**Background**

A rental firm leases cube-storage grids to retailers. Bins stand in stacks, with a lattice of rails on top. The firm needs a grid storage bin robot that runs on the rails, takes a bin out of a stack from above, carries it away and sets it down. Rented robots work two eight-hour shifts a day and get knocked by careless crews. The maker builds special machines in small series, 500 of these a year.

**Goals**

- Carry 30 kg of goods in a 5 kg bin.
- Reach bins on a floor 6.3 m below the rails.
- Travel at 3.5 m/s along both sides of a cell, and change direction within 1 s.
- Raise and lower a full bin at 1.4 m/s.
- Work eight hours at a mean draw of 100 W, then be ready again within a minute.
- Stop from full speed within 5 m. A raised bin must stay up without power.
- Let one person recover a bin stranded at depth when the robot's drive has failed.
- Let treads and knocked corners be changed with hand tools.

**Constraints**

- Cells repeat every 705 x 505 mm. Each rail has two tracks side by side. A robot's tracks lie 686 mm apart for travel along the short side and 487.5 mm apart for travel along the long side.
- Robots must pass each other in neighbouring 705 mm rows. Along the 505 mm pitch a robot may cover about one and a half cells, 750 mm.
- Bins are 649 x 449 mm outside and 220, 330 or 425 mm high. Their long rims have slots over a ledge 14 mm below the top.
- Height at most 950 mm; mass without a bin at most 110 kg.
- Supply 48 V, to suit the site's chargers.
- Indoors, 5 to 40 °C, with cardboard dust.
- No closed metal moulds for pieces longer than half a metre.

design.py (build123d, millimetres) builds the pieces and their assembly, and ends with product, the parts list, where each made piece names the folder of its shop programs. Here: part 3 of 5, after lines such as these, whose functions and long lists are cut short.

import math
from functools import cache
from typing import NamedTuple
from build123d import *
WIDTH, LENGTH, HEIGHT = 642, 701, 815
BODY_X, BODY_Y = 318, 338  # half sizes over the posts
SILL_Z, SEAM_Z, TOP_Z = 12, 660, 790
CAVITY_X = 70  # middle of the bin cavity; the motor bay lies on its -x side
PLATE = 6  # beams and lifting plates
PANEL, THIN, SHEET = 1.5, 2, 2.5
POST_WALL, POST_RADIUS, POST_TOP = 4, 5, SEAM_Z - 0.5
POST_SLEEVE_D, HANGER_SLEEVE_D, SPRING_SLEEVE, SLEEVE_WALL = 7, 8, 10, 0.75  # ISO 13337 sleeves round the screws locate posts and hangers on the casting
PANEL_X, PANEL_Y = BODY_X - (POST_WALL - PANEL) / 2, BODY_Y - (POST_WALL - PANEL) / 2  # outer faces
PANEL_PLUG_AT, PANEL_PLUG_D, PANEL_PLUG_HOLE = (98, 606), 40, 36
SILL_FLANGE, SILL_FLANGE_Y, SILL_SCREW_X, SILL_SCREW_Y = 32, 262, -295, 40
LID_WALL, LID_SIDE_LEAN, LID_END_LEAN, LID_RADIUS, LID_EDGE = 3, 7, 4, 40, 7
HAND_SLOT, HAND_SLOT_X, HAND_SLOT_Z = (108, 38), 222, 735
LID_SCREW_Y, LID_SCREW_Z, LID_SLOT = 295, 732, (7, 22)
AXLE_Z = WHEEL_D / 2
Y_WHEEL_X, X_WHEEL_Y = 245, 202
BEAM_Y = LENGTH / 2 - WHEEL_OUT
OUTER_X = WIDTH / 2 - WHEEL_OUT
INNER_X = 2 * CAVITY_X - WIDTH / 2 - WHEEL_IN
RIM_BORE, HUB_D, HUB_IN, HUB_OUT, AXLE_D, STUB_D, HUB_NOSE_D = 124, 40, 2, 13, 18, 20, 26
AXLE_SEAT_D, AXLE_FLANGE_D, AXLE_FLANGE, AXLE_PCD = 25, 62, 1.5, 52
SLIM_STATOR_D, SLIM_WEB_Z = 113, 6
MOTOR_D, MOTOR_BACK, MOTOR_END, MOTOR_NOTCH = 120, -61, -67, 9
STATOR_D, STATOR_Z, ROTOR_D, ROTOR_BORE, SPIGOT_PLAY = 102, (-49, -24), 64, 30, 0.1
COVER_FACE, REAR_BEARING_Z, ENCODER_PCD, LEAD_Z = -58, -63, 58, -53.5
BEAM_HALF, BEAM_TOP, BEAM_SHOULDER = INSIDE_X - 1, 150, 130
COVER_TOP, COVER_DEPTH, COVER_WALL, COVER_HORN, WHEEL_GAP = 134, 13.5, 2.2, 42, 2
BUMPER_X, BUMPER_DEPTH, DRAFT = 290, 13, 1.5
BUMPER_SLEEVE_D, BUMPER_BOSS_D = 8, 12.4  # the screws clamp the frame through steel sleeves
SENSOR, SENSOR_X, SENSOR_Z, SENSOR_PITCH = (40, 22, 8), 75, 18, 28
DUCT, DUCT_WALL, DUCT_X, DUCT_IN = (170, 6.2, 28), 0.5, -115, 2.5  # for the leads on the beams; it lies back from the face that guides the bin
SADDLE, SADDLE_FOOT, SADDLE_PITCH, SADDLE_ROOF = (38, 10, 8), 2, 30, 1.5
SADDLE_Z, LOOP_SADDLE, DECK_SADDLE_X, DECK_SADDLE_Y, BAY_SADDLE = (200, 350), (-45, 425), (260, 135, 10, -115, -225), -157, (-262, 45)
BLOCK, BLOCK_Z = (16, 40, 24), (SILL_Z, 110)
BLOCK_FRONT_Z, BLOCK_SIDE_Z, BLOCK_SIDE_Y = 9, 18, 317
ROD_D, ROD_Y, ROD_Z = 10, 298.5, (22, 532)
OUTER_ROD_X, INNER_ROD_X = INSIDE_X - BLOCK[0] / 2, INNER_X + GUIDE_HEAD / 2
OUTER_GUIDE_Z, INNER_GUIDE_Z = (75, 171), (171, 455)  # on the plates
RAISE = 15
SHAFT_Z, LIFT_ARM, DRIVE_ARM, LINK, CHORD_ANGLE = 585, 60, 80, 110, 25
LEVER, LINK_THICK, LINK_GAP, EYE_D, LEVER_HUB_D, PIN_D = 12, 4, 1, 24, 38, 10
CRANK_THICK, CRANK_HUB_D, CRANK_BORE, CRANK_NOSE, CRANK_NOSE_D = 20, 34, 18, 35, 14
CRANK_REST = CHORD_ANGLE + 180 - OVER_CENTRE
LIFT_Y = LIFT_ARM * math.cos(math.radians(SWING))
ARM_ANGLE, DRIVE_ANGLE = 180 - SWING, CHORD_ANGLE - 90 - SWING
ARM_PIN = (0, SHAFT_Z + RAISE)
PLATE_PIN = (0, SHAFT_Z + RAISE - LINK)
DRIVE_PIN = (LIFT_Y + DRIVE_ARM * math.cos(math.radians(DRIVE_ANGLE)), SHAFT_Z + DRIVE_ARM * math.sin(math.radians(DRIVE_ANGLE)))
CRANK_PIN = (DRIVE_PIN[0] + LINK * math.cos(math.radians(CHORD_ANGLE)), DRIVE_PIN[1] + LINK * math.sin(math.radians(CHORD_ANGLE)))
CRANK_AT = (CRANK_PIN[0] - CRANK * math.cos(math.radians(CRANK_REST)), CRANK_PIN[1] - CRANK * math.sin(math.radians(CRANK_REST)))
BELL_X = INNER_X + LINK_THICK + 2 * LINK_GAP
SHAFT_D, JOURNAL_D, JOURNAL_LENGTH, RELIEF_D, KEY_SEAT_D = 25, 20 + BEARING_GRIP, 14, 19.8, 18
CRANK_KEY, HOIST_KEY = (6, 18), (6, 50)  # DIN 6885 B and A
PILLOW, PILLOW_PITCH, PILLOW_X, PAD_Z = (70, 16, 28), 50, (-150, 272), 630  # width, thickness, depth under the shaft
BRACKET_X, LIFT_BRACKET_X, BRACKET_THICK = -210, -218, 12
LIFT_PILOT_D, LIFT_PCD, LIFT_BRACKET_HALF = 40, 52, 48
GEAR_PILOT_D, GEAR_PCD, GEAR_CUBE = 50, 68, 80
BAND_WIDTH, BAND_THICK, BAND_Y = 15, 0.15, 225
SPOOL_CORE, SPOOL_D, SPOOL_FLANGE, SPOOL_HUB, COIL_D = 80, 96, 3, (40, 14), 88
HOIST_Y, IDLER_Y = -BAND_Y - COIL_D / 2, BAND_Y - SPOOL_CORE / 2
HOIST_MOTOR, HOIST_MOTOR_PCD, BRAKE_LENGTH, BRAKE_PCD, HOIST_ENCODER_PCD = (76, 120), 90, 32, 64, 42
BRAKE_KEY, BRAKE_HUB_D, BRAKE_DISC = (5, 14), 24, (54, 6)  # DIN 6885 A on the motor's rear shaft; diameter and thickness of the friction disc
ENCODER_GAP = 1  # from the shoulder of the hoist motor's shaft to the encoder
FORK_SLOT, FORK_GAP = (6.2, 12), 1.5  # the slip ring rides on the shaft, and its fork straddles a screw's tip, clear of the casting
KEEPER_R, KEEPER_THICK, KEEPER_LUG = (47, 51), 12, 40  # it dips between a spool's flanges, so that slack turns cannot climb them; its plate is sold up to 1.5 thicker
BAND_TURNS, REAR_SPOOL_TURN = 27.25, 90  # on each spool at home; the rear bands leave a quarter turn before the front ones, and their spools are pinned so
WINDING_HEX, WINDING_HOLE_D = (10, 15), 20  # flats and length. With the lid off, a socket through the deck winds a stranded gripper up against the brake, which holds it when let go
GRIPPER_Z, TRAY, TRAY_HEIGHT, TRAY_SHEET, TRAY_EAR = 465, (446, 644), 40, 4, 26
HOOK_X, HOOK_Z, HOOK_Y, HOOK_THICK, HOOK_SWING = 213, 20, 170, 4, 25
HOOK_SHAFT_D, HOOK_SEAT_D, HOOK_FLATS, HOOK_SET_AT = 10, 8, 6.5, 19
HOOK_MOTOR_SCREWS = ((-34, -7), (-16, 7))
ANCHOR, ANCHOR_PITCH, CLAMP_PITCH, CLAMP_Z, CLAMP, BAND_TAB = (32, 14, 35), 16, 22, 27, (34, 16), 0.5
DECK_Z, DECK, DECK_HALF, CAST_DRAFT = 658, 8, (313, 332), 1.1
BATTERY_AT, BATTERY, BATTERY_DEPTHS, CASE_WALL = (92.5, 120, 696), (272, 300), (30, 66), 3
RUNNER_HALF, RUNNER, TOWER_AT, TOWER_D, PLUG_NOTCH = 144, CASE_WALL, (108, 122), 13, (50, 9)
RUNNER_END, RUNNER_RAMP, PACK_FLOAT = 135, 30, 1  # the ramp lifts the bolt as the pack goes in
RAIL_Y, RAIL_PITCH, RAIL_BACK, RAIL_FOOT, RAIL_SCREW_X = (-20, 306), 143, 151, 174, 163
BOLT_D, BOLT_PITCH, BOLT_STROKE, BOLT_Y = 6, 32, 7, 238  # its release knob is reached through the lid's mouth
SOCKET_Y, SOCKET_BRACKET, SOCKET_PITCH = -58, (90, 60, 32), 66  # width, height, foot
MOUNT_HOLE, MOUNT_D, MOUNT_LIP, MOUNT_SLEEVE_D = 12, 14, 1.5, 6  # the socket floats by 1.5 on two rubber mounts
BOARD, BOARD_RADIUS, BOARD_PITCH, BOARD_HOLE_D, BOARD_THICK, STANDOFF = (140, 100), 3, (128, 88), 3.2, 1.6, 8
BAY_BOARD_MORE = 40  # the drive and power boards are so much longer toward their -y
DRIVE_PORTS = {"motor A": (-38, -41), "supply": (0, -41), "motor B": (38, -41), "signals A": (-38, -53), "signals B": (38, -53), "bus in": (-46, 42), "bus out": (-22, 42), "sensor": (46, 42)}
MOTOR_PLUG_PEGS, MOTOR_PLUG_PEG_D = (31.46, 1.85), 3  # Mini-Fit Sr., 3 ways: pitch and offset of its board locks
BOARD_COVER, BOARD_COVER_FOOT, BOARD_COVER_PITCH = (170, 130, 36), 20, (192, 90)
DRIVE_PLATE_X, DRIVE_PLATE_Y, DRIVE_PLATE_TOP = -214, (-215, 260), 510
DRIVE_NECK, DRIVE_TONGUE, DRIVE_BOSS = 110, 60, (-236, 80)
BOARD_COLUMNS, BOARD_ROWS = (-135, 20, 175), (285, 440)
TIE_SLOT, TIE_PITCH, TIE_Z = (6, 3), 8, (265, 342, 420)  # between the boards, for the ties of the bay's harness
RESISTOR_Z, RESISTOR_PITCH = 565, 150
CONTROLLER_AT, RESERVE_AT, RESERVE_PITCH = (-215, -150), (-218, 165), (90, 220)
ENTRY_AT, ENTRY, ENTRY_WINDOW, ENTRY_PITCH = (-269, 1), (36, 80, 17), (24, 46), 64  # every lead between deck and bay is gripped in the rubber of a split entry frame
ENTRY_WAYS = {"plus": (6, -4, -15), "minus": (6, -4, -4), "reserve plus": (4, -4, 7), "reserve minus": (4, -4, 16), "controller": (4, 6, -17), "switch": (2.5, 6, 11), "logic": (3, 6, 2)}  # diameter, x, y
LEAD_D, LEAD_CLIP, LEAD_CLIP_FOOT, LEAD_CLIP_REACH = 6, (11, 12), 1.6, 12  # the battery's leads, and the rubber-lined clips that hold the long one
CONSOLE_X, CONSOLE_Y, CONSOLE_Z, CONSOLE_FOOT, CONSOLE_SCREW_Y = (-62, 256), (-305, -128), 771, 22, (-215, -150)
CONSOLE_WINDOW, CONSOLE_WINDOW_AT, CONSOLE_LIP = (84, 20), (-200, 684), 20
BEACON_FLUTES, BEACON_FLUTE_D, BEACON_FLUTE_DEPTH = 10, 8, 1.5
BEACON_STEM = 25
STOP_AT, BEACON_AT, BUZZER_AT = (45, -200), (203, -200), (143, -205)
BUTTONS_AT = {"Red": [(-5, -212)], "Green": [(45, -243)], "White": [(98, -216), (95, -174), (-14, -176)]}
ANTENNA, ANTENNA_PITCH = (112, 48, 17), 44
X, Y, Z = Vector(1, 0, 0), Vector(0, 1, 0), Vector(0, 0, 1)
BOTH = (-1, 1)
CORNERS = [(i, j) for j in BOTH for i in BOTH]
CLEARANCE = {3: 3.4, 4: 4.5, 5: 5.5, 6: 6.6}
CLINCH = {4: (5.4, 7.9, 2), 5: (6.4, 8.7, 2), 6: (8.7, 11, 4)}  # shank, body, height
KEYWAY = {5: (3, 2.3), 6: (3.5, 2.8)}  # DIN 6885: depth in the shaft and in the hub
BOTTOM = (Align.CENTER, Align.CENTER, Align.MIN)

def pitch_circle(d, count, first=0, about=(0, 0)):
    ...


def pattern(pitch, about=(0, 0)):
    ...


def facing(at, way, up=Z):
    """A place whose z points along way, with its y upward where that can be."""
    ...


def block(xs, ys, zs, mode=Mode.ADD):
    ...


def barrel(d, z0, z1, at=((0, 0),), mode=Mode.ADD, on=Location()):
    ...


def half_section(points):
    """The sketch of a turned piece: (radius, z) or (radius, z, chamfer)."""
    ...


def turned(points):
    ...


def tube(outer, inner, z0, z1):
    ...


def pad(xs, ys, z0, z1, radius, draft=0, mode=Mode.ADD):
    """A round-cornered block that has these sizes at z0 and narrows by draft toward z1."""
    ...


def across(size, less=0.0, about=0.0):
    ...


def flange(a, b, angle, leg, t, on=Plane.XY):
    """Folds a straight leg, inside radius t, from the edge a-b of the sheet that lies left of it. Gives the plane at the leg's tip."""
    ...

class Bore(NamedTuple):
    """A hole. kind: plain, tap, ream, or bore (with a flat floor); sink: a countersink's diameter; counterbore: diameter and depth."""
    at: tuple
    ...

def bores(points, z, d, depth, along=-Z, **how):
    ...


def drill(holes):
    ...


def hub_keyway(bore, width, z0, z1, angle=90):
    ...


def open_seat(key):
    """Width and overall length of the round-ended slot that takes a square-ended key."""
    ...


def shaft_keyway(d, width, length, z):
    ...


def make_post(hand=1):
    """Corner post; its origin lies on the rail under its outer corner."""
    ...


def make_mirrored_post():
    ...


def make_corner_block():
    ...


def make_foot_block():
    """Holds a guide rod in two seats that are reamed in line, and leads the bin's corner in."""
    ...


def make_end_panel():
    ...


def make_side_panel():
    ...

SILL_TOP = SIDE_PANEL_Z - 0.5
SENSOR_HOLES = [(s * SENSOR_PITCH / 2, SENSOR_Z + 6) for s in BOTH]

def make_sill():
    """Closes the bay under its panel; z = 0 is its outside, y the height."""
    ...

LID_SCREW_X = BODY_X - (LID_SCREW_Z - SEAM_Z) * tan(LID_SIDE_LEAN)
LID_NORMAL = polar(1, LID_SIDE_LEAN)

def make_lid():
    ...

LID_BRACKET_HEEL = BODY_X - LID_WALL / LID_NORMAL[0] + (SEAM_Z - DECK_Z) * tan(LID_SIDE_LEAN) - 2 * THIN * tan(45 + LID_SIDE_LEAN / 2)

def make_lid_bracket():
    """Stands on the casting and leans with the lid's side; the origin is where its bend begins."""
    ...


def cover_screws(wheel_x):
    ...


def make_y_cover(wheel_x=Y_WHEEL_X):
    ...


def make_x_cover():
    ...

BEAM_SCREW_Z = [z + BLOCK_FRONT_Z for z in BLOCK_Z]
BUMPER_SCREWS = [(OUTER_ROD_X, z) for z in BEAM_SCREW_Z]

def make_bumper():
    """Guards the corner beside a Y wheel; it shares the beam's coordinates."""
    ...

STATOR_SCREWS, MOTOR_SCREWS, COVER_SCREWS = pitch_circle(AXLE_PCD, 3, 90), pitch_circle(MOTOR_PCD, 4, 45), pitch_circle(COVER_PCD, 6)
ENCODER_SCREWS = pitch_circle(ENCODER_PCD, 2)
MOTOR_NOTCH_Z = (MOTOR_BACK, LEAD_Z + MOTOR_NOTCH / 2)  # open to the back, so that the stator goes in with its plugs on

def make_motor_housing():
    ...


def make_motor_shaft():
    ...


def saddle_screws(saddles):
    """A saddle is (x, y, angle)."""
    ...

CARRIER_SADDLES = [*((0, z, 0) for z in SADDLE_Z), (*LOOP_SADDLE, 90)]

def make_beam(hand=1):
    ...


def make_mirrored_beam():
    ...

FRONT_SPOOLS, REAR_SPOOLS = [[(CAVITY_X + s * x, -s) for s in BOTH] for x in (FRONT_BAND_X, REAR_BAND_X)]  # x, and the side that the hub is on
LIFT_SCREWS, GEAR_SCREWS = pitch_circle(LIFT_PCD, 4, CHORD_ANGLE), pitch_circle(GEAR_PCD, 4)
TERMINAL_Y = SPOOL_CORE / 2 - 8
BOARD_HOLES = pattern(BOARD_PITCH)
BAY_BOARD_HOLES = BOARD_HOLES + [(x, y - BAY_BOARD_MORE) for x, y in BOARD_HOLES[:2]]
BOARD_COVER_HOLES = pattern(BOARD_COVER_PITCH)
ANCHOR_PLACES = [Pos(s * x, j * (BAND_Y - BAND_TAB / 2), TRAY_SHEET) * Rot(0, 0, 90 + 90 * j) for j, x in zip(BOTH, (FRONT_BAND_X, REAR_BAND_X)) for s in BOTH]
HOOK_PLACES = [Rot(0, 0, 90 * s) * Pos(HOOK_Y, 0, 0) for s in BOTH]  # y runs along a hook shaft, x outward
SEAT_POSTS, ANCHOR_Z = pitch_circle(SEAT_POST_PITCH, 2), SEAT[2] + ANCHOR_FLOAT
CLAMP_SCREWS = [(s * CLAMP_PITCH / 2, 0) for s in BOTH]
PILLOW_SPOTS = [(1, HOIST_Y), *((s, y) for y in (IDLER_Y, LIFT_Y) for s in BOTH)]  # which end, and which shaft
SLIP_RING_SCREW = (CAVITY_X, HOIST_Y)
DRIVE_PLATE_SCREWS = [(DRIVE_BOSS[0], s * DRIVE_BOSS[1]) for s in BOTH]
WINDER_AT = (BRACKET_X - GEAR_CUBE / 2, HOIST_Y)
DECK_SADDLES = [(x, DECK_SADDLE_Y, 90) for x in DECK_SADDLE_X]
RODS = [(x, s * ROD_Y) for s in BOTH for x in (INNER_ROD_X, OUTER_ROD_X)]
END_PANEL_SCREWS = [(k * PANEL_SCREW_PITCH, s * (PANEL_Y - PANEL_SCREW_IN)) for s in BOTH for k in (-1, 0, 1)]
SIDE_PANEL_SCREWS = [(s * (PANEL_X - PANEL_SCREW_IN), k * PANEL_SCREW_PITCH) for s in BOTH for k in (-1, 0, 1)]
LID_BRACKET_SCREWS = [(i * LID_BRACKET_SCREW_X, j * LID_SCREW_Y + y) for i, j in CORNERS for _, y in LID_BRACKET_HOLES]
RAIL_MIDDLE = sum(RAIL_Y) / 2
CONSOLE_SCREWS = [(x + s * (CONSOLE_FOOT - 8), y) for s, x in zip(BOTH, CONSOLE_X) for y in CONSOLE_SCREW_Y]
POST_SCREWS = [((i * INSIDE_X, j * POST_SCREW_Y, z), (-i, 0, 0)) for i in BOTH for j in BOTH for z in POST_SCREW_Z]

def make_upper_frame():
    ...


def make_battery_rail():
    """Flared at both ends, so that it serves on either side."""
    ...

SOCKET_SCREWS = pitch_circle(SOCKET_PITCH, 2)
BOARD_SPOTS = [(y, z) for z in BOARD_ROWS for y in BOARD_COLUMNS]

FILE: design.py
TIE_SLOTS = [(-(a + b) / 2, z + s * TIE_PITCH / 2) for a, b in zip(BOARD_COLUMNS, BOARD_COLUMNS[1:]) for z in TIE_Z for s in BOTH]
RESISTOR_SCREWS = pitch_circle(RESISTOR_PITCH, 2, 0, (0, RESISTOR_Z))
BAY_SADDLES = [(BAY_SADDLE[0], s * BAY_SADDLE[1], 0) for s in BOTH]
DRIVE_PLATE_TAPPED = [Bore((-y, SILL_TOP + SHEET, DRIVE_PLATE_X - x), (0, -1, 0), 3, SHEET, "tap") for x, y in saddle_screws(BAY_SADDLES)]


def drive_plate_blank():
    """x is the robot's -y, y the height; the boards stand on its +z face."""
    low, high = SILL_TOP + 2 * SHEET, PAD_Z - 2 * SHEET
    left, right = -DRIVE_PLATE_Y[1], -DRIVE_PLATE_Y[0]
    with BuildPart() as part:
        with BuildSketch() as blank:
            Polygon((DRIVE_TONGUE, low), (DRIVE_TONGUE, low + 15), (right, low + 15), (right, DRIVE_PLATE_TOP), (DRIVE_NECK, DRIVE_PLATE_TOP), (DRIVE_NECK, high),
                    (-DRIVE_NECK, high), (-DRIVE_NECK, DRIVE_PLATE_TOP), (left, DRIVE_PLATE_TOP), (left, low + 15), (-DRIVE_TONGUE, low + 15), (-DRIVE_TONGUE, low), align=None)
            fillet(blank.vertices().filter_by(lambda v: low + 1 < v.Y < high - 1), 5)
            with Locations(*[(u - y, v + z) for y, z in BOARD_SPOTS for u, v in BAY_BOARD_HOLES]):
                Circle(4.2 / 2, mode=Mode.SUBTRACT)
            with Locations(*RESISTOR_SCREWS):
                Circle(CLINCH[4][0] / 2, mode=Mode.SUBTRACT)
            with Locations(*TIE_SLOTS):
                SlotOverall(*TIE_SLOT, mode=Mode.SUBTRACT)
        extrude(amount=SHEET)
        flange((DRIVE_NECK, high), (-DRIVE_NECK, high), 90, 30, SHEET)
        flange((-DRIVE_TONGUE, low), (DRIVE_TONGUE, low), 90, DRIVE_PLATE_X - SILL_SCREW_X + 10 - 2 * SHEET, SHEET)
        drill([Bore((y, PAD_Z, DRIVE_PLATE_X - x), (0, -1, 0), CLINCH[6][0], SHEET) for x, y in DRIVE_PLATE_SCREWS] +
              [Bore((s * SILL_SCREW_Y, SILL_TOP, DRIVE_PLATE_X - SILL_SCREW_X), (0, 1, 0), CLEARANCE[4], SHEET) for s in BOTH])
    return part.part


def make_drive_plate():
    with BuildPart() as part:
        add(drive_plate_blank())
        drill(DRIVE_PLATE_TAPPED)
    return part.part


def hat(xs, ys, height, foot, t):
    """A top with a leg and an outward foot at each end of x; z = 0 is under the feet."""
    top = Plane.XY.offset(height - t)
    block((xs[0] + 2 * t, xs[1] - 2 * t), ys, (height - t, height))
    for a, b in (((xs[1] - 2 * t, ys[0]), (xs[1] - 2 * t, ys[1])), ((xs[0] + 2 * t, ys[1]), (xs[0] + 2 * t, ys[0]))):
        leg = flange(a, b, -90, height - 4 * t, t, top)
        flange((0, 0), (ys[1] - ys[0], 0), 90, foot - t, t, leg)


def make_board_cover():
    with BuildPart() as cover:
        hat(across(BOARD_COVER[0]), across(BOARD_COVER[1]), BOARD_COVER[2], BOARD_COVER_FOOT, PANEL)
        drill(bores(BOARD_COVER_HOLES, PANEL, CLEARANCE[4], PANEL))
    return cover.part


ANTENNA_SCREWS = [(HAND_SLOT_X + s * ANTENNA_PITCH / 2, HAND_SLOT_Z) for s in BOTH]
BUTTONS = [p for spots in BUTTONS_AT.values() for p in spots]

def make_console():
    """Carries the controls up to the lid's well, and the antenna behind the hand slot; z = 0 is the deck."""
    height = CONSOLE_Z - DECK_Z
    (left, right), (front, rear) = [(a + 2 * THIN, b - 2 * THIN) for a, b in (CONSOLE_X, CONSOLE_Y)]
    with BuildPart() as console:
        hat(CONSOLE_X, (front + 3, rear - 3), height, CONSOLE_FOOT, THIN)
        block((left, right), (front, rear), (height - THIN, height))
        for a, b, leg in (((left, front), (right, front), CONSOLE_Z - HAND_SLOT_Z + 8), ((right, rear), (left, rear), CONSOLE_LIP)):
            flange(a, b, -90, leg, THIN, Plane.XY.offset(height - THIN))
        with BuildSketch(Plane.YZ.offset(CONSOLE_X[0])):
            with Locations((CONSOLE_WINDOW_AT[0], CONSOLE_WINDOW_AT[1] - DECK_Z)):
                SlotOverall(*CONSOLE_WINDOW)
        extrude(amount=THIN, mode=Mode.SUBTRACT)
        drill([*bores([STOP_AT, BEACON_AT, BUZZER_AT], height, 22.3, THIN), *bores(BUTTONS, height, 12.2, THIN), *bores(CONSOLE_SCREWS, THIN, CLEARANCE[4], THIN),
               *[Bore((x, CONSOLE_Y[0], z - DECK_Z), (0, 1, 0), CLEARANCE[4], THIN) for x, z in ANTENNA_SCREWS]])
    return console.part


def make_board(more=0):
    """The controller's and the gripper's board; those in the bay are longer."""
    with BuildPart() as board:
        with BuildSketch():
            with Locations((0, -more / 2)):
                RectangleRounded(BOARD[0], BOARD[1] + more, BOARD_RADIUS)
            with Locations(*(BAY_BOARD_HOLES if more else BOARD_HOLES)):
                Circle(BOARD_HOLE_D / 2, mode=Mode.SUBTRACT)
        extrude(amount=BOARD_THICK)
    return board.part


def make_power_board():
    return make_board(BAY_BOARD_MORE)


def make_drive_board():
    pegs = [(x + s * MOTOR_PLUG_PEGS[0] / 2, y + MOTOR_PLUG_PEGS[1]) for x, y in (DRIVE_PORTS["motor A"], DRIVE_PORTS["motor B"]) for s in BOTH]
    with BuildPart() as board:
        add(make_board(BAY_BOARD_MORE))
        drill(bores(pegs, BOARD_THICK, MOTOR_PLUG_PEG_D, BOARD_THICK))
    return board.part


# ================================================================ bought parts, by their catalogue sizes
def hexagon(flats, z0, z1, mode=Mode.ADD):
    with BuildSketch(Plane.XY.offset(z0)) as sketch:
        RegularPolygon(flats / 2, 6, major_radius=False)
    extrude(sketch.sketch, z1 - z0, dir=Z, mode=mode)


@cache
def make_screw(standard, d, length):
    """ISO 4762 cap, ISO 7380 button, ISO 10642 countersunk and ISO 4026 set screws."""
    r, tip = d / 2, [(d / 2, -length, 0.1 * d), (0, -length)]
    if standard == 4762:
        head, high, key = {3: 5.5, 4: 7, 5: 8.5, 6: 10}[d] / 2, d, d - 1
        section = [(0, high), (head, high, 0.1 * d), (head, 0), (r, 0), *tip]
    elif standard == 7380:
        head, high, key = {3: 5.7, 4: 7.6, 5: 9.5, 6: 10.5}[d] / 2, 0.55 * d, {3: 2, 4: 2.5, 5: 3, 6: 4}[d]
        section = [(0, high), (0.45 * head, high), (0.88 * head, 0.42 * high), (head, 0.15 * high), (head, 0), (r, 0), *tip]
    else:
        head, high, key = 1.12 * d if standard == 10642 else r, 0, {4: 2.5, 6: 4}[d] if standard == 10642 else r
        section = [(0, 0), (head, 0), *([(r, r - head)] if head > r else []), *tip]
    with BuildPart() as screw:
        revolve(half_section(section), Axis.Z)
        hexagon(key, high - 0.4 * d, high, Mode.SUBTRACT)
    return screw.part


def make_nut(flats, d, high):
    with BuildPart() as nut:
        hexagon(flats, 0, high)
        barrel(d, 0, high, mode=Mode.SUBTRACT)
    return nut.part


def make_lock_nut(flats, d):
    """ISO 10511."""
    with BuildPart() as nut:
        add(make_nut(flats, d, 0.8 * d))
        add(tube(flats - 0.5, d, 0.8 * d, d + 1))
    return nut.part


def make_clinch_nut(d):
    shank, body, high = CLINCH[d]
    return turned([(d / 2, -0.9), (shank / 2, -0.9), (shank / 2, 0), (body / 2, 0), (body / 2, high), (d / 2, high)])


BEARINGS = {6001: (12, 17.1, 28, 8), 6004: (20, 27, 42, 12), 3804: (20, 24.4, 32, 10)}  # bore, over the inner ring, outside, width


def make_bearing(number):
    """The inner ring with its race, and the outer ring with seals and balls."""
    bore, split, outside, width = BEARINGS[number]
    r, race, seal = split / 2, across(width / 3, about=width / 2), outside / 2 - 2
    with BuildPart() as inner:
        add(tube(split, bore, 0, width))
        add(tube(outside, split - 1.4, race[0] - 0.02, race[1] + 0.02), mode=Mode.SUBTRACT)
    with BuildPart() as outer:
        revolve(half_section([(r + 0.2, 0.3), (seal, 0.3), (seal, 0), (outside / 2, 0), (outside / 2, width), (seal, width), (seal, width - 0.3), (r + 0.2, width - 0.3)]), Axis.Z)
        add(tube(2 * seal, split - 1.38, *race))
    return inner.part, outer.part


def make_clip(outer, inner, thick, mouth):
    with BuildPart() as clip:
        add(tube(outer, inner, 0, thick))
        block(across(mouth), (-outer, 0), (0, thick), Mode.SUBTRACT)
    return clip.part


def make_key(width, length, form=Rectangle):
    """DIN 6885 B, or with round ends A; it lies on y = 0, along z."""
    with BuildPart() as key:
        with BuildSketch(Plane((0, 0, 0), x_dir=Z, z_dir=Y)):
            form(length, width)
        extrude(amount=width)
    return key.part


def make_duct():
    with BuildPart() as duct:
        block(across(DUCT[0]), across(DUCT[1]), (0, DUCT[2]))
        block(across(DUCT[0]), across(DUCT[1], DUCT_WALL), (DUCT_WALL, DUCT[2]), Mode.SUBTRACT)
    return duct.part


def make_saddle():
    with BuildPart() as saddle:
        pad(across(SADDLE[0]), across(SADDLE[1]), 0, SADDLE_FOOT, 2)
        block(across(SADDLE_PITCH, 4), across(SADDLE[1]), (0, SADDLE[2]))
        block(across(SADDLE_PITCH, 5.5), across(SADDLE[1]), (0, SADDLE[2] - SADDLE_ROOF), Mode.SUBTRACT)
        barrel(CLEARANCE[3], 0, SADDLE_FOOT, pitch_circle(SADDLE_PITCH, 2), Mode.SUBTRACT)
    return saddle.part


def make_window_grommet():
    with BuildPart() as grommet:
        for grow, z0, z1, mode in ((3, -1.5, 0, Mode.ADD), (0, 0, THIN, Mode.ADD), (3, THIN, THIN + 1.5, Mode.ADD), (-4, -1.5, THIN + 1.5, Mode.SUBTRACT)):
            with BuildSketch(Plane.XY.offset(z0)):
                SlotOverall(*(size + grow for size in CONSOLE_WINDOW))
            extrude(amount=z1 - z0, mode=mode)
    return grommet.part


def make_cable_entry():
    with BuildPart() as entry:
        pad(across(ENTRY[0]), across(ENTRY[1]), 0, ENTRY[2], 6)
        barrel(CLEARANCE[5], 0, ENTRY[2], pitch_circle(ENTRY_PITCH, 2, 90), Mode.SUBTRACT)
        for d, *at in ENTRY_WAYS.values():
            barrel(d, 0, ENTRY[2], [at], Mode.SUBTRACT)
    return entry.part


def make_lead_clip():
    """The lead runs along x."""
    (d, width), eye = LEAD_CLIP, facing((0, 0, LEAD_CLIP[0] / 2), X)
    with BuildPart() as clip:
        pad(across(width), (-2, LEAD_CLIP_REACH + width / 2), 0, LEAD_CLIP_FOOT, 2)
        barrel(d, *across(width), on=eye)
        barrel(LEAD_D, *across(width), mode=Mode.SUBTRACT, on=eye)
        barrel(5.3, 0, LEAD_CLIP_FOOT, [(0, LEAD_CLIP_REACH)], Mode.SUBTRACT)
    return clip.part


def make_grommet(hole, d, bore, sheet, lip):
    """z = 0 is one face of the sheet."""
    return turned([(bore / 2, -lip), (d / 2, -lip), (d / 2, 0), (hole / 2, 0), (hole / 2, sheet), (d / 2, sheet), (d / 2, sheet + lip), (bore / 2, sheet + lip)])


def make_grommet_sleeve(length):
    """Its flange holds a rubber mount, which the screw then cannot crush."""
    r = MOUNT_SLEEVE_D / 2
    return turned([(2.15, 0), (r, 0), (r, -length), (MOUNT_D / 2, -length), (MOUNT_D / 2, -length - 1), (2.15, -length - 1)])


def make_panel_plug(hole=PANEL_PLUG_HOLE, d=PANEL_PLUG_D, wall=PANEL):
    r, barb = hole / 2, 0.8
    return turned([(0, -1.2), (d / 2, -1.2, 0.6), (d / 2, 0), (r, 0), (r, wall), (r + barb, wall), (r - barb, wall + 2), (r - 2, wall + 2), (r - 2, 0.5), (0, 0.5)])


def make_motor_grommet():
    """Slides into the housing's notch, and the cover shuts it in."""
    inside = STATOR_D / 2 - 0.4
    with BuildPart() as grommet:
        block(across(MOTOR_NOTCH), (STATOR_D / 2, MOTOR_D / 2), MOTOR_NOTCH_Z)
        block(across(MOTOR_NOTCH), (inside, STATOR_D / 2), (COVER_FACE, MOTOR_NOTCH_Z[1]))
        for ys in ((inside - 1.5, inside), (MOTOR_D / 2, MOTOR_D / 2 + 4)):
            block(across(MOTOR_NOTCH + 3), ys, (COVER_FACE, MOTOR_NOTCH_Z[1]))
        barrel(6, 0, MOTOR_D, mode=Mode.SUBTRACT, on=facing((0, 0, LEAD_Z), Y))
    return grommet.part


def make_spring_sleeve(d):
    r = d / 2
    return turned([(r - SLEEVE_WALL, 0), (r, 0, 0.4), (r, SPRING_SLEEVE, 0.4), (r - SLEEVE_WALL, SPRING_SLEEVE)])


def make_drive_stator():
    with BuildPart() as stator:
        add(tube(STATOR_D - 0.06, ROTOR_D + 1, *STATOR_Z))
        with Locations((0, 0, sum(STATOR_Z) / 2)), PolarLocations(40.5, 18):
            Box(12, 10, STATOR_Z[1] - STATOR_Z[0] + 9)
    return stator.part


def make_slim_stator():
    with BuildPart() as stator:
        revolve(half_section([(HUB_D / 2 + 1, AXLE_FLANGE), (AXLE_FLANGE_D / 2 + 0.03, AXLE_FLANGE), (AXLE_FLANGE_D / 2 + 0.03, 0.5), (SLIM_STATOR_D / 2 - 3, 0.5), (SLIM_STATOR_D / 2 - 3, 4), (SLIM_STATOR_D / 2, 4),
                              (SLIM_STATOR_D / 2, 12), (33, 12), (33, SLIM_WEB_Z), (HUB_D / 2 + 1, SLIM_WEB_Z)]), Axis.Z)
        with Locations((0, 0, 6)), PolarLocations(SLIM_STATOR_D / 2 - 8, 18):
            Box(18, 2.5, 14, mode=Mode.SUBTRACT)
        barrel(CLEARANCE[4], 0, SLIM_WEB_Z, STATOR_SCREWS, Mode.SUBTRACT)
    return stator.part


def make_wheel_encoder():
    with BuildPart() as encoder:
        add(tube(66, 38, COVER_FACE, COVER_FACE + BOARD_THICK))
        for xs, ys in ((across(10), (20, 28)), ((7, 17), (23, 28))):  # read head, and the socket for the motor's lead
            block(xs, ys, (COVER_FACE, STATOR_Z[0] - 5))
        barrel(CLEARANCE[3], COVER_FACE, COVER_FACE + BOARD_THICK, ENCODER_SCREWS, Mode.SUBTRACT)
    return encoder.part


def make_track_sensor():
    """It shares its plate's heights; the optics look down at the rail."""
    with BuildPart() as sensor:
        pad(across(SENSOR[0]), across(SENSOR[1], about=SENSOR_Z), 0, SENSOR[2], 2)
        barrel(CLEARANCE[3], 0, SENSOR[2], SENSOR_HOLES, Mode.SUBTRACT)
    return sensor.part


LIFT_MOTOR_HOLES = bores(LIFT_SCREWS, 0, 5, 11, kind="tap", through=False)
CRANK_Z = INNER_X - CRANK_THICK - LIFT_BRACKET_X
CRANK_KEY_Z = CRANK_Z + CRANK_THICK - CRANK_KEY[1] / 2
LIFT_GEAR_LENGTH, LIFT_MOTOR, LIFT_SHOULDER_D = 58, (80, 96), 22


def make_lift_gearmotor():
    """Case and output shaft; z = 0 is the mounting face."""
    bore = LIFT_SHOULDER_D / 2 + 0.05
    with BuildPart() as case:
        revolve(half_section([(bore, 3), (LIFT_PILOT_D / 2 - 0.02, 3, 0.5), (LIFT_PILOT_D / 2 - 0.02, 0), (31, 0), (31, -LIFT_GEAR_LENGTH), (LIFT_MOTOR[0] / 2, -LIFT_GEAR_LENGTH, 2),
                              (LIFT_MOTOR[0] / 2, -LIFT_MOTOR[1], 3), (0, -LIFT_MOTOR[1]), (0, -30), (bore, -30)]), Axis.Z)
        drill(LIFT_MOTOR_HOLES)
    with BuildPart() as output:
        barrel(CRANK_BORE - 0.02, CRANK_Z, CRANK_Z + CRANK_THICK)
        shaft_keyway(CRANK_BORE, *open_seat(CRANK_KEY), CRANK_KEY_Z)
        barrel(LIFT_SHOULDER_D, -29.9, CRANK_Z)
    return case.part, output.part


HOIST_MOTOR_SCREWS, BRAKE_SCREWS, HOIST_ENCODER_SCREWS = pitch_circle(HOIST_MOTOR_PCD, 4, 45), pitch_circle(BRAKE_PCD, 3), pitch_circle(HOIST_ENCODER_PCD, 2, 90)
BRAKE_END = -HOIST_MOTOR[1] - BRAKE_LENGTH
BRAKE_SHAFT_D, BRAKE_HUB_Z = 14, (-HOIST_MOTOR[1] - BRAKE_KEY[1] - 3, -HOIST_MOTOR[1] - 1)
BRAKE_KEY_Z = sum(BRAKE_HUB_Z) / 2
GEARBOX_HOLES = [*bores(GEAR_SCREWS, 0, 6, 11, kind="tap", through=False), *[Bore((x, -GEAR_CUBE / 2, z - GEAR_CUBE / 2), (0, 1, 0), 5, 9, "tap", False) for x, z in HOIST_MOTOR_SCREWS]]
HOIST_MOTOR_HOLES = bores(BRAKE_SCREWS, -HOIST_MOTOR[1], 4, 10, Z, kind="tap", through=False)
BRAKE_HOLES = bores(HOIST_ENCODER_SCREWS, BRAKE_END, 3, 7, Z, kind="tap", through=False)


def make_hoist_gearbox():
    """Housing and hollow output with its crown wheel, z = 0 on the bracket; and the motor's pinion and the winding pinion opposite, each with z = 0 on its face of the housing."""
    underside, topside = [facing((0, s * GEAR_CUBE / 2, -GEAR_CUBE / 2), -s * Y) for s in BOTH]
    with BuildPart() as housing:
        pad(across(GEAR_CUBE), across(GEAR_CUBE), -GEAR_CUBE, 0, 2)
        barrel(GEAR_PILOT_D - 0.04, 0, 4)
        barrel(30.1, -GEAR_CUBE, 4, mode=Mode.SUBTRACT)
        barrel(66, -58, -20, mode=Mode.SUBTRACT)
        barrel(24, 0, 20, mode=Mode.SUBTRACT, on=underside)
        barrel(GEAR_PILOT_D, 0, 3.2, mode=Mode.SUBTRACT, on=underside)
        barrel(12.1, 0, 20, mode=Mode.SUBTRACT, on=topside)
        barrel(16, 4, 20, mode=Mode.SUBTRACT, on=topside)
        drill(GEARBOX_HOLES)
    with BuildPart() as output:
        revolve(half_section([(KEY_SEAT_D / 2, 2), (15, 2), (15, -20.1), (20, -20.1), (31, -26), (31, -32), (15, -32), (15, -GEAR_CUBE), (KEY_SEAT_D / 2, -GEAR_CUBE)]), Axis.Z)
        hub_keyway(KEY_SEAT_D, HOIST_KEY[0], -GEAR_CUBE, 2)
    teeth = [(7.5, 15), (5, 24), (0, 24)]
    with BuildPart() as winder:
        revolve(half_section([(0, -2), (7.5, -2), (7.5, -0.1), (6, -0.1), (6, 4.1), (7.5, 4.1), *teeth]), Axis.Z)
        hexagon(WINDING_HEX[0], -2 - WINDING_HEX[1], -2)
    return housing.part, output.part, turned([(5, 3.3), (11, 3.3), (11, 8.5), (7.5, 8.5), *teeth, (0, 16.5), (5, 16.5)]), winder.part


def make_hoist_motor():
    """Stator in its case, and rotor; z = 0 is the flange."""
    with BuildPart() as case:
        pad(across(GEAR_CUBE), across(GEAR_CUBE), -10, 0, 4)
        barrel(GEAR_PILOT_D - 0.04, 0, 3)
        barrel(HOIST_MOTOR[0], -HOIST_MOTOR[1], 0)
        barrel(44, 15 - HOIST_MOTOR[1], -12, mode=Mode.SUBTRACT)
        barrel(14.1, -HOIST_MOTOR[1], 3, mode=Mode.SUBTRACT)
        barrel(CLEARANCE[5], -10, 0, HOIST_MOTOR_SCREWS, Mode.SUBTRACT)
        drill(HOIST_MOTOR_HOLES)
    r, shoulder = BRAKE_SHAFT_D / 2, BRAKE_END + ENCODER_GAP
    with BuildPart() as rotor:
        revolve(half_section([(0, 16), (5, 16, 0.5), (5, 3.3), (7, 3.3), (7, -12.1), (21.5, -14), (21.5, 17 - HOIST_MOTOR[1]), (r, 15.1 - HOIST_MOTOR[1]), (r, shoulder, 0.5), (4, shoulder),
                              (4, BRAKE_END - 12), (0, BRAKE_END - 12)]), Axis.Z)
        shaft_keyway(BRAKE_SHAFT_D, *BRAKE_KEY, BRAKE_KEY_Z)
    return case.part, rotor.part


def make_hoist_brake():
    """Magnet body, and the keyed hub with its friction disc, released."""
    disc_z = across(BRAKE_DISC[1], about=BRAKE_KEY_Z)
    with BuildPart() as brake:
        revolve(half_section([(7.1, -HOIST_MOTOR[1]), (HOIST_MOTOR[0] / 2, -HOIST_MOTOR[1], 1), (HOIST_MOTOR[0] / 2, BRAKE_END, 1), (7.1, BRAKE_END)]), Axis.Z)
        barrel(BRAKE_HUB_D + 1, BRAKE_HUB_Z[0] - 1, -HOIST_MOTOR[1], mode=Mode.SUBTRACT)
        barrel(BRAKE_DISC[0] + 1, *across(BRAKE_DISC[1], -0.1, BRAKE_KEY_Z), mode=Mode.SUBTRACT)
        barrel(CLEARANCE[4], BRAKE_END, -HOIST_MOTOR[1], BRAKE_SCREWS, Mode.SUBTRACT)
        drill(BRAKE_HOLES)
    with BuildPart() as hub:
        barrel(BRAKE_HUB_D, *BRAKE_HUB_Z)
        barrel(BRAKE_DISC[0], *disc_z)
        barrel(BRAKE_SHAFT_D + 0.02, *BRAKE_HUB_Z, mode=Mode.SUBTRACT)
        hub_keyway(BRAKE_SHAFT_D, BRAKE_KEY[0], *BRAKE_HUB_Z)
    return brake.part, hub.part


def make_hoist_encoder():
    with BuildPart() as encoder:
        barrel(50, BRAKE_END - 3, BRAKE_END)
        barrel(34, BRAKE_END - 18, BRAKE_END)
        barrel(8.2, BRAKE_END - 13, BRAKE_END, mode=Mode.SUBTRACT)
        barrel(CLEARANCE[3], BRAKE_END - 3, BRAKE_END, HOIST_ENCODER_SCREWS, Mode.SUBTRACT)
    return encoder.part


SLEEVE_HALF = 28
SLEEVE_SET_HOLE = Bore((0, -20, SLEEVE_HALF - 5), (0, 1, 0), 4, 20 - SHAFT_D / 2, "tap")


def make_slip_ring():
    """Brush housing with its torque fork, and the ring sleeve."""
    pad_y = PAD_Z - SHAFT_Z
    with BuildPart() as housing:
        barrel(56, -18, 18)
        barrel(16, 20, pad_y - FORK_GAP, on=facing((0, 0, 0), Y))
        barrel(36.1, -18, 18, mode=Mode.SUBTRACT)
        block(across(FORK_SLOT[0]), (pad_y - FORK_SLOT[1], pad_y), (-18, 18), Mode.SUBTRACT)
    with BuildPart() as sleeve:
        revolve(half_section([(SHAFT_D / 2, -SLEEVE_HALF), (20, -SLEEVE_HALF), (20, -18.1), (18, -18.1), (18, 18.1), (20, 18.1), (20, SLEEVE_HALF), (SHAFT_D / 2, SLEEVE_HALF)]), Axis.Z)
        drill([SLEEVE_SET_HOLE])
    return housing.part, sleeve.part


def make_band_coil():
    """The band as wound, with the lug of its inner end; it leaves a quarter turn past that lug."""
    layer, pitch, halves = 4 * BAND_THICK, 0.7, 10
    with BuildPart() as coil:
        with BuildSketch():
            with BuildLine():
                inner, outer = [[(0, (-1) ** k * (r + k // 2 * pitch)) for k in range(halves + 1)] for r in (SPOOL_CORE / 2, SPOOL_CORE / 2 + layer)]
                for tops in (inner, outer):
                    for (_, a), (_, b) in zip(tops, tops[1:]):
                        ThreePointArc((0, a), ((a - b) / 2, (a + b) / 2), (0, b))
                    CenterArc((0, 0), tops[-1][1], 0, 90)
                Line(inner[0], outer[0])
                Line(inner[-1][::-1], outer[-1][::-1])
            make_face()
        extrude(amount=BAND_WIDTH / 2, both=True)
        barrel(9, TERMINAL_Y, TERMINAL_Y + BAND_TAB, on=facing((0, 0, 0), Y))
        block((3.9, 4.4), (TERMINAL_Y, SPOOL_CORE / 2 + 0.2), across(3))
        barrel(4.3, TERMINAL_Y, TERMINAL_Y + BAND_TAB, mode=Mode.SUBTRACT, on=facing((0, 0, 0), Y))
    return coil.part


BAND_TAB_TOP, SPADE, SPADE_X = 24, (6.3, 17), 12.5  # the gripper's lead plugs on a 6.3 flat tab


def make_band_tab():
    with BuildPart() as tab:
        with BuildSketch():
            Rectangle(ANCHOR[0], CLAMP[1])
            Rectangle(BAND_WIDTH, BAND_TAB_TOP, align=(Align.CENTER, Align.MIN))
            with Locations((SPADE_X, SPADE[1] / 2)):
                Rectangle(*SPADE)
            with Locations(*CLAMP_SCREWS):
                SlotOverall(10, CLEARANCE[4], rotation=90, mode=Mode.SUBTRACT)  # to level the frame
        extrude(amount=BAND_TAB)
    return tab.part


HOOK_MOTOR_HOLES = bores(HOOK_MOTOR_SCREWS, TRAY_SHEET, 4, 9, Z, kind="tap", through=False)
HOOK_SET_HOLE = Bore((0, 10, HOOK_SET_AT), (0, -1, 0), 4, 5, "tap")
HOOK_MOTOR_END = -85


def make_hook_gearmotor():
    """The case, on the tray under the shaft; and the hollow output, in the shaft's coordinates."""
    with BuildPart() as case:
        pad((-40, 11), across(26), TRAY_SHEET, 2 * HOOK_Z - TRAY_SHEET, 3)
        barrel(25, 40, -HOOK_MOTOR_END, on=facing((0, 0, HOOK_Z + 3), -X))
        barrel(16.1, -13, 13, mode=Mode.SUBTRACT, on=facing((0, 0, HOOK_Z), Y))
        drill(HOOK_MOTOR_HOLES)
    with BuildPart() as output:
        revolve(half_section([(HOOK_SHAFT_D / 2, -14.5), (10, -14.5), (10, -13.1), (8, -13.1), (8, 13.1), (10, 13.1), (10, HOOK_SET_AT + 5), (HOOK_SHAFT_D / 2, HOOK_SET_AT + 5)]), Axis.Z)
        drill([HOOK_SET_HOLE])
    return case.part, output.part


def stepped(*steps):
    """A round part from (diameter, z0, z1) steps."""
    with BuildPart() as part:
        for d, z0, z1 in steps:
            barrel(d, z0, z1)
    return part.part


def make_cell_module():
    with BuildPart() as module:
        floor = CASE_WALL - BATTERY_DEPTHS[0]
        pad(across(256), across(214), floor, floor + 6, 8)
        with Locations((0, 0, floor + 6)), GridLocations(22.5, 33, 11, 6):
            Cylinder(10.5, 70, align=BOTTOM)
        pad(across(256), across(214), floor + 76, floor + 88, 8)
    return module.part


PLUG_NOSE, PLUG_CHAMFER, SOCKET_POCKET, SOCKET_CHAMFER = (56, 22, 16), 1.5, 15, 2
CONTACTS = [(6, 10, pitch_circle(20, 2)), (1.5, 6, pattern((42, 8)))]  # power; pilot and data, which part first. The pins are the socket's, so the pack has no bare pole


def make_battery_plug():
    wall = -BATTERY[1] / 2
    with BuildPart() as plug:
        block(across(PLUG_NOSE[0]), (wall - PLUG_NOSE[2], wall), across(PLUG_NOSE[1]))
        chamfer(plug.edges().group_by(Axis.Y)[0], PLUG_CHAMFER)
        block(across(PLUG_NOTCH[0], 0.55), (wall, wall + 8), across(2 * PLUG_NOTCH[1]))
        block(across(PLUG_NOSE[0]), (wall + CASE_WALL + 0.3, wall + 10), across(PLUG_NOSE[1]))
        for d, length, spots in CONTACTS:
            barrel(d, 0, length + 1, spots, Mode.SUBTRACT, facing((0, wall - PLUG_NOSE[2], 0), Y))
    return plug.part


SOCKET_HOLES = bores(SOCKET_SCREWS, 0, 4, 10, Z, kind="tap", through=False)


def make_battery_socket():
    floor = BATTERY_AT[1] - BATTERY[1] / 2 - PLUG_NOSE[2] - PACK_FLOAT - SOCKET_Y
    with BuildPart() as socket:
        pad(across(82), across(32), 0, floor + SOCKET_POCKET, 3)
        pad(across(42), across(15), -6, 0, 3)
        block(across(PLUG_NOSE[0], -0.4), across(PLUG_NOSE[1], -0.4), (floor, floor + SOCKET_POCKET), Mode.SUBTRACT)
        chamfer(socket.faces().sort_by(Axis.Z)[-1].inner_wires()[0].edges(), SOCKET_CHAMFER)
        for d, length, spots in CONTACTS:
            barrel(d, floor, floor + length, spots)
        drill(SOCKET_HOLES)
    return socket.part


BOLT_SCREWS, BOLT_BODY = [(s * BOLT_PITCH / 2, 0) for s in BOTH], (22, 48)


def make_battery_bolt():
    """Solenoid, and its spring-loaded plunger with the knob that draws it by hand."""
    d, end = BOLT_BODY
    with BuildPart() as body:
        pad(across(44), across(d), 0, 4, 4)
        barrel(d, 4, end)
        barrel(BOLT_D + 0.1, 0, 25 + BOLT_STROKE, mode=Mode.SUBTRACT)
        barrel(4.1, 0, end, mode=Mode.SUBTRACT)
        barrel(CLEARANCE[4], 0, 4, BOLT_SCREWS, Mode.SUBTRACT)
    tip = RUNNER_HALF + 1 - BOLT_STROKE - RAIL_BACK
    return body.part, turned([(0, tip), (BOLT_D / 2, tip, 0.5), (BOLT_D / 2, 25), (2, 25), (2, end), (5, end), (5, end + 9), (10, end + 10), (10, end + 15, 1), (0, end + 15)])


def make_footed(foot, foot_thick, screws, screw, body, height, radius):
    """A unit that is screwed down through a foot."""
    with BuildPart() as unit:
        pad(across(foot[0]), across(foot[1]), 0, foot_thick, 4)
        pad(across(body[0]), across(body[1]), foot_thick, height, radius)
        barrel(CLEARANCE[screw], 0, foot_thick, screws, Mode.SUBTRACT)
    return unit.part


ANTENNA_HOLES = bores([(s * ANTENNA_PITCH / 2, 0) for s in BOTH], 0, 4, 8, Z, kind="tap", through=False)


def make_antenna():
    with BuildPart() as antenna:
        pad(across(ANTENNA[0]), across(ANTENNA[1]), 0, ANTENNA[2], 8)
        drill(ANTENNA_HOLES)
    return antenna.part


def make_spacer():
    with BuildPart() as spacer:
        hexagon(5.5, 0, STANDOFF)
        barrel(3, -6, 0)
        barrel(3, STANDOFF - 6, STANDOFF, mode=Mode.SUBTRACT)
    return spacer.part


def make_beacon():
    high = HEIGHT - CONSOLE_Z
    with BuildPart() as beacon:
        revolve(half_section([(0, 0), (26, 0), (25, high / 2), (17, high), (0, high)]), Axis.Z)
        fillet(beacon.edges().filter_by(GeomType.CIRCLE).sort_by(Axis.Z)[-1], 5)
        barrel(BEACON_FLUTE_D, 3, high, pitch_circle(2 * (25 - BEACON_FLUTE_DEPTH) + BEACON_FLUTE_D, BEACON_FLUTES), Mode.SUBTRACT)
        barrel(22, -BEACON_STEM, 0)
    return beacon.part


def make_stop_button():
    """The yellow collar with its contact block, and the red head."""
    with BuildPart() as head:
        revolve(half_section([(0, 8), (9, 8), (9, 14), (19, 14), (19, 27), (0, 27)]), Axis.Z)
        fillet(head.edges().filter_by(GeomType.CIRCLE).sort_by(Axis.Z)[-1], 6)
    return stepped((21, -45, -14), (22, -14, 0), (44, 0, 4), (28, 4, 8)), head.part


# ================================================================ where everything goes
def axis_of(place, local=Z):
    return Plane(place).from_local_coords(local) - place.position


def on_each(places, spots, z=0, way=Z):
    """The spots on each of the places, looking along way."""
    return [place * facing((x, y, z), way) for place in places for x, y in spots]


def lifted(places, z):
    return [place * Pos(0, 0, z) for place in places]


def cross_place(x, y, z, way=X, angle=0):
    return facing((x, y, z), way) * Rot(0, 0, angle)


DECK_PLACE, ORIGIN = [Pos(0, 0, DECK_Z)], [(0, 0)]
BEAM_FACES = [facing((0, s * BEAM_Y, 0), s * Y) for s in BOTH]
OUTER_FACE, INNER_FACE = cross_place(OUTER_X, 0, RAISE), cross_place(INNER_X, 0, RAISE)
DRIVES, SLIMS = [[*(facing((x, s * BEAM_Y, AXLE_Z), s * Y) for s in BOTH), *(face * Pos(s * X_WHEEL_Y, AXLE_Z) for s in BOTH)] for x, face in ((-Y_WHEEL_X, INNER_FACE), (Y_WHEEL_X, OUTER_FACE))]
WHEELS = DRIVES + SLIMS
BUMPERS = [face * Pos(0, AXLE_Z) * Rot(0, 0, turn) * Pos(0, -AXLE_Z) for face in BEAM_FACES for turn in (0, 180)]
FEET = [Pos(x, y, SILL_Z) * Rot(0, 0, 180 * (y < 0)) for x, y in RODS]
CORNER_BLOCKS = [Pos(-OUTER_ROD_X, s * ROD_Y, z) * Rot(0, 0, 90 - 90 * s) for s in BOTH for z in BLOCK_Z]
SIDE_PANELS = [facing((s * PANEL_X, 0, 0), -s * X) for s in BOTH]
SADDLES = [*(OUTER_FACE * Pos(x, y) * Rot(0, 0, angle) for x, y, angle in CARRIER_SADDLES), *(facing((x, y, DECK_Z - DECK), -Z) * Rot(0, 0, angle) for x, y, angle in DECK_SADDLES),
           *(Pos(x, y, SILL_TOP + SHEET) * Rot(0, 0, angle) for x, y, angle in BAY_SADDLES)]
GUIDES = [Pos(x, s * ROD_Y, z + RAISE) * Rot(*turn) for x, heights, turns in ((OUTER_ROD_X, OUTER_GUIDE_Z, ((180, 0, 0), (0, 0, 0))), (INNER_ROD_X, INNER_GUIDE_Z, ((0, 0, 180), (0, 180, 0))))
          for z in heights for s, turn in zip(BOTH, turns)]
SILL_PLACE, DRIVE_PLATE_PLACE = facing((-PANEL_X, 0, 0), X), facing((DRIVE_PLATE_X, 0, 0), -X)
SENSORS = [face * Pos(SENSOR_X, 0) for face in (*BEAM_FACES, OUTER_FACE)]
LID_BRACKETS = [Pos(i * LID_BRACKET_HEEL, j * LID_SCREW_Y, DECK_Z) * Rot(0, 0, 90 - 90 * i) for i, j in CORNERS]
LID_SCREWS = [facing((i * LID_SCREW_X, j * LID_SCREW_Y, LID_SCREW_Z), (i * LID_NORMAL[0], 0, LID_NORMAL[1])) for i, j in CORNERS]

LIFT_PLACE = cross_place(0, LIFT_Y, SHAFT_Z, X, ARM_ANGLE)
LIFT_MOTOR_PLACE, CRANK_PLACE = cross_place(LIFT_BRACKET_X, *CRANK_AT), cross_place(INNER_X - CRANK_THICK, *CRANK_AT, X, CRANK_REST)
LIFT_OUTPUT_PLACE = LIFT_MOTOR_PLACE * Rot(0, 0, CRANK_REST + 90)
LIFT_ENDS = [cross_place(BELL_X, LIFT_Y, SHAFT_Z, -X), cross_place(OUTER_X, LIFT_Y, SHAFT_Z)]

PINS = [cross_place(OUTER_X - LEVER, *ARM_PIN), cross_place(BELL_X + LEVER, *ARM_PIN, -X), cross_place(BELL_X + LEVER, *DRIVE_PIN, -X), cross_place(INNER_X - CRANK_THICK, *CRANK_PIN),
        *(cross_place(x - PLATE, *PLATE_PIN) for x in (OUTER_X, INNER_X))]  # three in the levers, one in the crank, two in the plates
PIN_GRIPS = [LEVER] * 3 + [CRANK_THICK] + [PLATE] * 2
PIN_EYES = [pin * Pos(0, 0, through) for pin, through in zip(PINS, PIN_GRIPS)]  # where a pin leaves what carries it
LINKS = [*(cross_place(x + LINK_GAP, *PLATE_PIN, X, 90) for x in (OUTER_X, INNER_X)), cross_place(INNER_X + LINK_GAP, *DRIVE_PIN, X, CHORD_ANGLE)]
PILLOWS = [cross_place(PILLOW_X[s > 0] + s * PILLOW[1] / 2, y, SHAFT_Z, -s * X) for s, y in PILLOW_SPOTS]

HOIST_PLACE, IDLER_PLACE = cross_place(0, HOIST_Y, SHAFT_Z), cross_place(0, IDLER_Y, SHAFT_Z)
SPOOLS = [cross_place(x, y, SHAFT_Z, side * X, side * turn) for y, spools, turn in ((HOIST_Y, FRONT_SPOOLS, 0), (HOIST_Y, REAR_SPOOLS, REAR_SPOOL_TURN), (IDLER_Y, REAR_SPOOLS, 0)) for x, side in spools]
BAND_KEEPERS = [cross_place(x - KEEPER_THICK / 2, HOIST_Y, SHAFT_Z) for x, _ in FRONT_SPOOLS + REAR_SPOOLS]
IDLER_KEEPERS = [cross_place(x + KEEPER_THICK / 2, IDLER_Y, SHAFT_Z, -X) for x, _ in REAR_SPOOLS]
GEARBOX_PLACE, SLIP_RING_PLACE = cross_place(BRACKET_X, HOIST_Y, SHAFT_Z), cross_place(*SLIP_RING_SCREW, SHAFT_Z)
HOIST_MOTOR_PLACE, WINDER_PLACE = [facing((*WINDER_AT, SHAFT_Z + s * GEAR_CUBE / 2), -s * Z) for s in BOTH]

GRIPPER = Pos(CAVITY_X, 0, GRIPPER_Z)
HOOK_SIDES = [GRIPPER * place for place in HOOK_PLACES]
HOOK_SHAFTS = [side * facing((0, 0, HOOK_Z), Y) for side in HOOK_SIDES]
HOOK_ENDS = [side * facing((0, s * (HOOK_X + HOOK_THICK / 2), HOOK_Z), s * Y) for side in HOOK_SIDES for s in BOTH]
SEATS = [GRIPPER * place for place in ANCHOR_PLACES]
ANCHORS = lifted(SEATS, ANCHOR_Z)
CLAMPS = [anchor * facing((0, 0, CLAMP_Z), -Y) for anchor in ANCHORS]

PACK = Pos(*BATTERY_AT)
RAILS = [Pos(BATTERY_AT[0], RAIL_MIDDLE, DECK_Z) * Rot(0, 0, turn) for turn in (180, 0)]
BOLT_PLACE, SOCKET_PLACE = cross_place(BATTERY_AT[0] - RAIL_BACK, BOLT_Y, BATTERY_AT[2], -X), facing((BATTERY_AT[0], SOCKET_Y, BATTERY_AT[2]), Y)
BAY_BOARDS = [DRIVE_PLATE_PLACE * Pos(-y, z) for y, z in BOARD_SPOTS]  # the fifth is the power board
DRIVE_BOARDS, POWER_BOARD = BAY_BOARDS[:4] + BAY_BOARDS[5:], BAY_BOARDS[4]
RESISTOR_PLACE = DRIVE_PLATE_PLACE * Pos(0, RESISTOR_Z, SHEET)
CONTROLLER = Pos(*CONTROLLER_AT, DECK_Z) * Rot(0, 0, 90)
CONSOLE_TOP, ANTENNA_PLACE = [Pos(0, 0, CONSOLE_Z)], facing((HAND_SLOT_X, CONSOLE_Y[0], HAND_SLOT_Z), -Y)


if __name__ == "__main__":
    def each(places, piece):
        return [place * piece for place in places]

    post, mirrored_post, board, rail = make_post(), make_mirrored_post(), make_board(), make_battery_rail()
    inner_6004, outer_6004 = make_bearing(6004)
    inner_6001, outer_6001 = make_bearing(6001)
    inner_3804, outer_3804 = make_bearing(3804)
    lift_case, lift_output = make_lift_gearmotor()
    gear_housing, gear_output, gear_pinion, gear_winder = make_hoist_gearbox()
    hoist_case, hoist_rotor = make_hoist_motor()
    brake_body, brake_hub = make_hoist_brake()
    brushes, rings = make_slip_ring()
    hook_case, hook_output = make_hook_gearmotor()
    solenoid, plunger = make_battery_bolt()
    stop_body, stop_head = make_stop_button()
    button, lock_nut_m4, track_sensor = stepped((12, -22, 0), (18, 0, 2), (14, 2, 5)), make_lock_nut(7, 4), make_track_sensor()
    band_coil, mount_depth = make_band_coil(), 2 * MOUNT_LIP + SHEET
    board_screws = on_each(BAY_BOARDS, BAY_BOARD_HOLES) + on_each([GRIPPER, CONTROLLER], BOARD_HOLES)
    key_seat = lambda d, width, z: Pos(0, d / 2 - KEYWAY[width][0], z)

    assembly = Compound(children=[
        Location() * make_upper_frame(),  # Upper frame-1
        *each([Pos(s * BODY_X, s * BODY_Y) * Rot(0, 0, 90 - 90 * s) for s in BOTH], post),  # Post
        *each([Pos(s * BODY_X, -s * BODY_Y) * Rot(0, 0, 90 - 90 * s) for s in BOTH], mirrored_post),  # Mirrored post
        *each([facing((i * BODY_X, j * BLOCK_SIDE_Y, z + BLOCK_SIDE_Z), i * X) for i in BOTH for j in BOTH for z in BLOCK_Z], make_screw(7380, 5, 12)),  # Lower post screw
        *each([facing(at, way) * Pos(0, 0, 0.2 - POST_WALL) for at, way in POST_SCREWS], make_spring_sleeve(POST_SLEEVE_D)),  # Post sleeve
        *each([facing(at, -Vector(way)) * Pos(0, 0, POST_WALL) for at, way in POST_SCREWS], make_screw(7380, 5, 20)),  # Upper post screw
        BEAM_FACES[0] * make_beam(),  # Beam-1
        BEAM_FACES[1] * make_mirrored_beam(),  # Mirrored beam-1
        *each(FEET, make_foot_block()),  # Foot block
        *each(CORNER_BLOCKS, make_corner_block()),  # Corner block
        *each(BUMPERS, make_bumper()),  # Bumper
        *each(on_each(BUMPERS, BUMPER_SCREWS), tube(BUMPER_SLEEVE_D, 5.3, 0, BUMPER_DEPTH)),  # Bumper sleeve
        *each(on_each(BUMPERS, BUMPER_SCREWS, BUMPER_DEPTH), make_screw(7380, 5, 30)),  # Bumper screw
        *each([facing((INNER_ROD_X, s * BEAM_Y, z), s * Y) for s in BOTH for z in BEAM_SCREW_Z], make_screw(7380, 5, 16)),  # Block screw
        *each(BEAM_FACES, make_y_cover()),  # Y wheel cover
        OUTER_FACE * make_x_cover(),  # X wheel cover-1
        *each(on_each(BEAM_FACES, cover_screws(Y_WHEEL_X), COVER_DEPTH) + on_each([OUTER_FACE], cover_screws(X_WHEEL_Y), COVER_DEPTH), make_screw(7380, 4, 18)),  # Wheel cover screw
        *each([Pos(DUCT_X, s * (BEAM_Y - DUCT_IN), BEAM_TOP) for s in BOTH], make_duct()),  # Cable duct
        *each(SADDLES, make_saddle()),  # Cable saddle
        *each(on_each(SADDLES, pitch_circle(SADDLE_PITCH, 2), SADDLE_FOOT), make_screw(7380, 3, 8)),  # Saddle screw
        *each([*SENSORS, SILL_PLACE * Pos(0, 0, PANEL)], track_sensor),  # Track sensor
        *each(on_each(SENSORS, SENSOR_HOLES, SENSOR[2]) + on_each([SILL_PLACE], SENSOR_HOLES, 0, -Z), make_screw(7380, 3, 14)),  # Sensor screw
        *each(on_each([SILL_PLACE], SENSOR_HOLES, PANEL + SENSOR[2]), make_lock_nut(5.5, 3)),  # Sensor nut
        SILL_PLACE * make_sill(),  # Bay sill-1
        *each([facing((SILL_SCREW_X, s * SILL_SCREW_Y, SILL_TOP - PANEL), -Z) for s in BOTH], make_clinch_nut(4)),  # Sill nut
        *each([Pos(SILL_SCREW_X, s * SILL_SCREW_Y, SILL_TOP + SHEET) for s in BOTH], make_screw(7380, 4, 8)),  # Sill screw
        *each([facing((0, s * PANEL_Y, 0), -s * Y) for s in BOTH], make_end_panel()),  # End panel
        *each(SIDE_PANELS, make_side_panel()),  # Side panel
        *each(on_each(SIDE_PANELS, [PANEL_PLUG_AT]), make_panel_plug()),  # Panel plug
        *each(on_each(DECK_PLACE, END_PANEL_SCREWS + SIDE_PANEL_SCREWS, PANEL), make_screw(7380, 4, 8)),  # Panel screw
        Pos(0, 0, SEAM_Z) * make_lid(),  # Lid-1
        *each(LID_BRACKETS, make_lid_bracket()),  # Lid bracket
        *each([place * Pos(0, 0, -LID_WALL - THIN) * Rot(180, 0, 0) for place in LID_SCREWS], make_clinch_nut(6)),  # Lid nut
        *each(on_each(DECK_PLACE, LID_BRACKET_SCREWS, THIN), make_screw(7380, 4, 10)),  # Lid bracket screw
        *each(LID_SCREWS, tube(12, 6.4, 0, 1.6)),  # Lid washer
        *each(lifted(LID_SCREWS, 1.6), make_screw(7380, 6, 12)),  # Lid screw

        *each(DRIVES, make_motor_housing()),  # Motor housing
        *each(DRIVES, make_drive_stator()),  # Motor stator
        *each(DRIVES, tube(ROTOR_D, ROTOR_BORE + 0.06, *STATOR_Z)),  # Motor rotor
        *each(DRIVES, make_motor_shaft()),  # Motor shaft
        *each(DRIVES, tube(50, ROTOR_BORE + 0.06, STATOR_Z[0] - 4, STATOR_Z[0])),  # Encoder ring
        *each(DRIVES, make_wheel_encoder()),  # Wheel encoder
        *each(on_each(DRIVES, ENCODER_SCREWS, COVER_FACE + BOARD_THICK), make_screw(7380, 3, 6)),  # Encoder screw
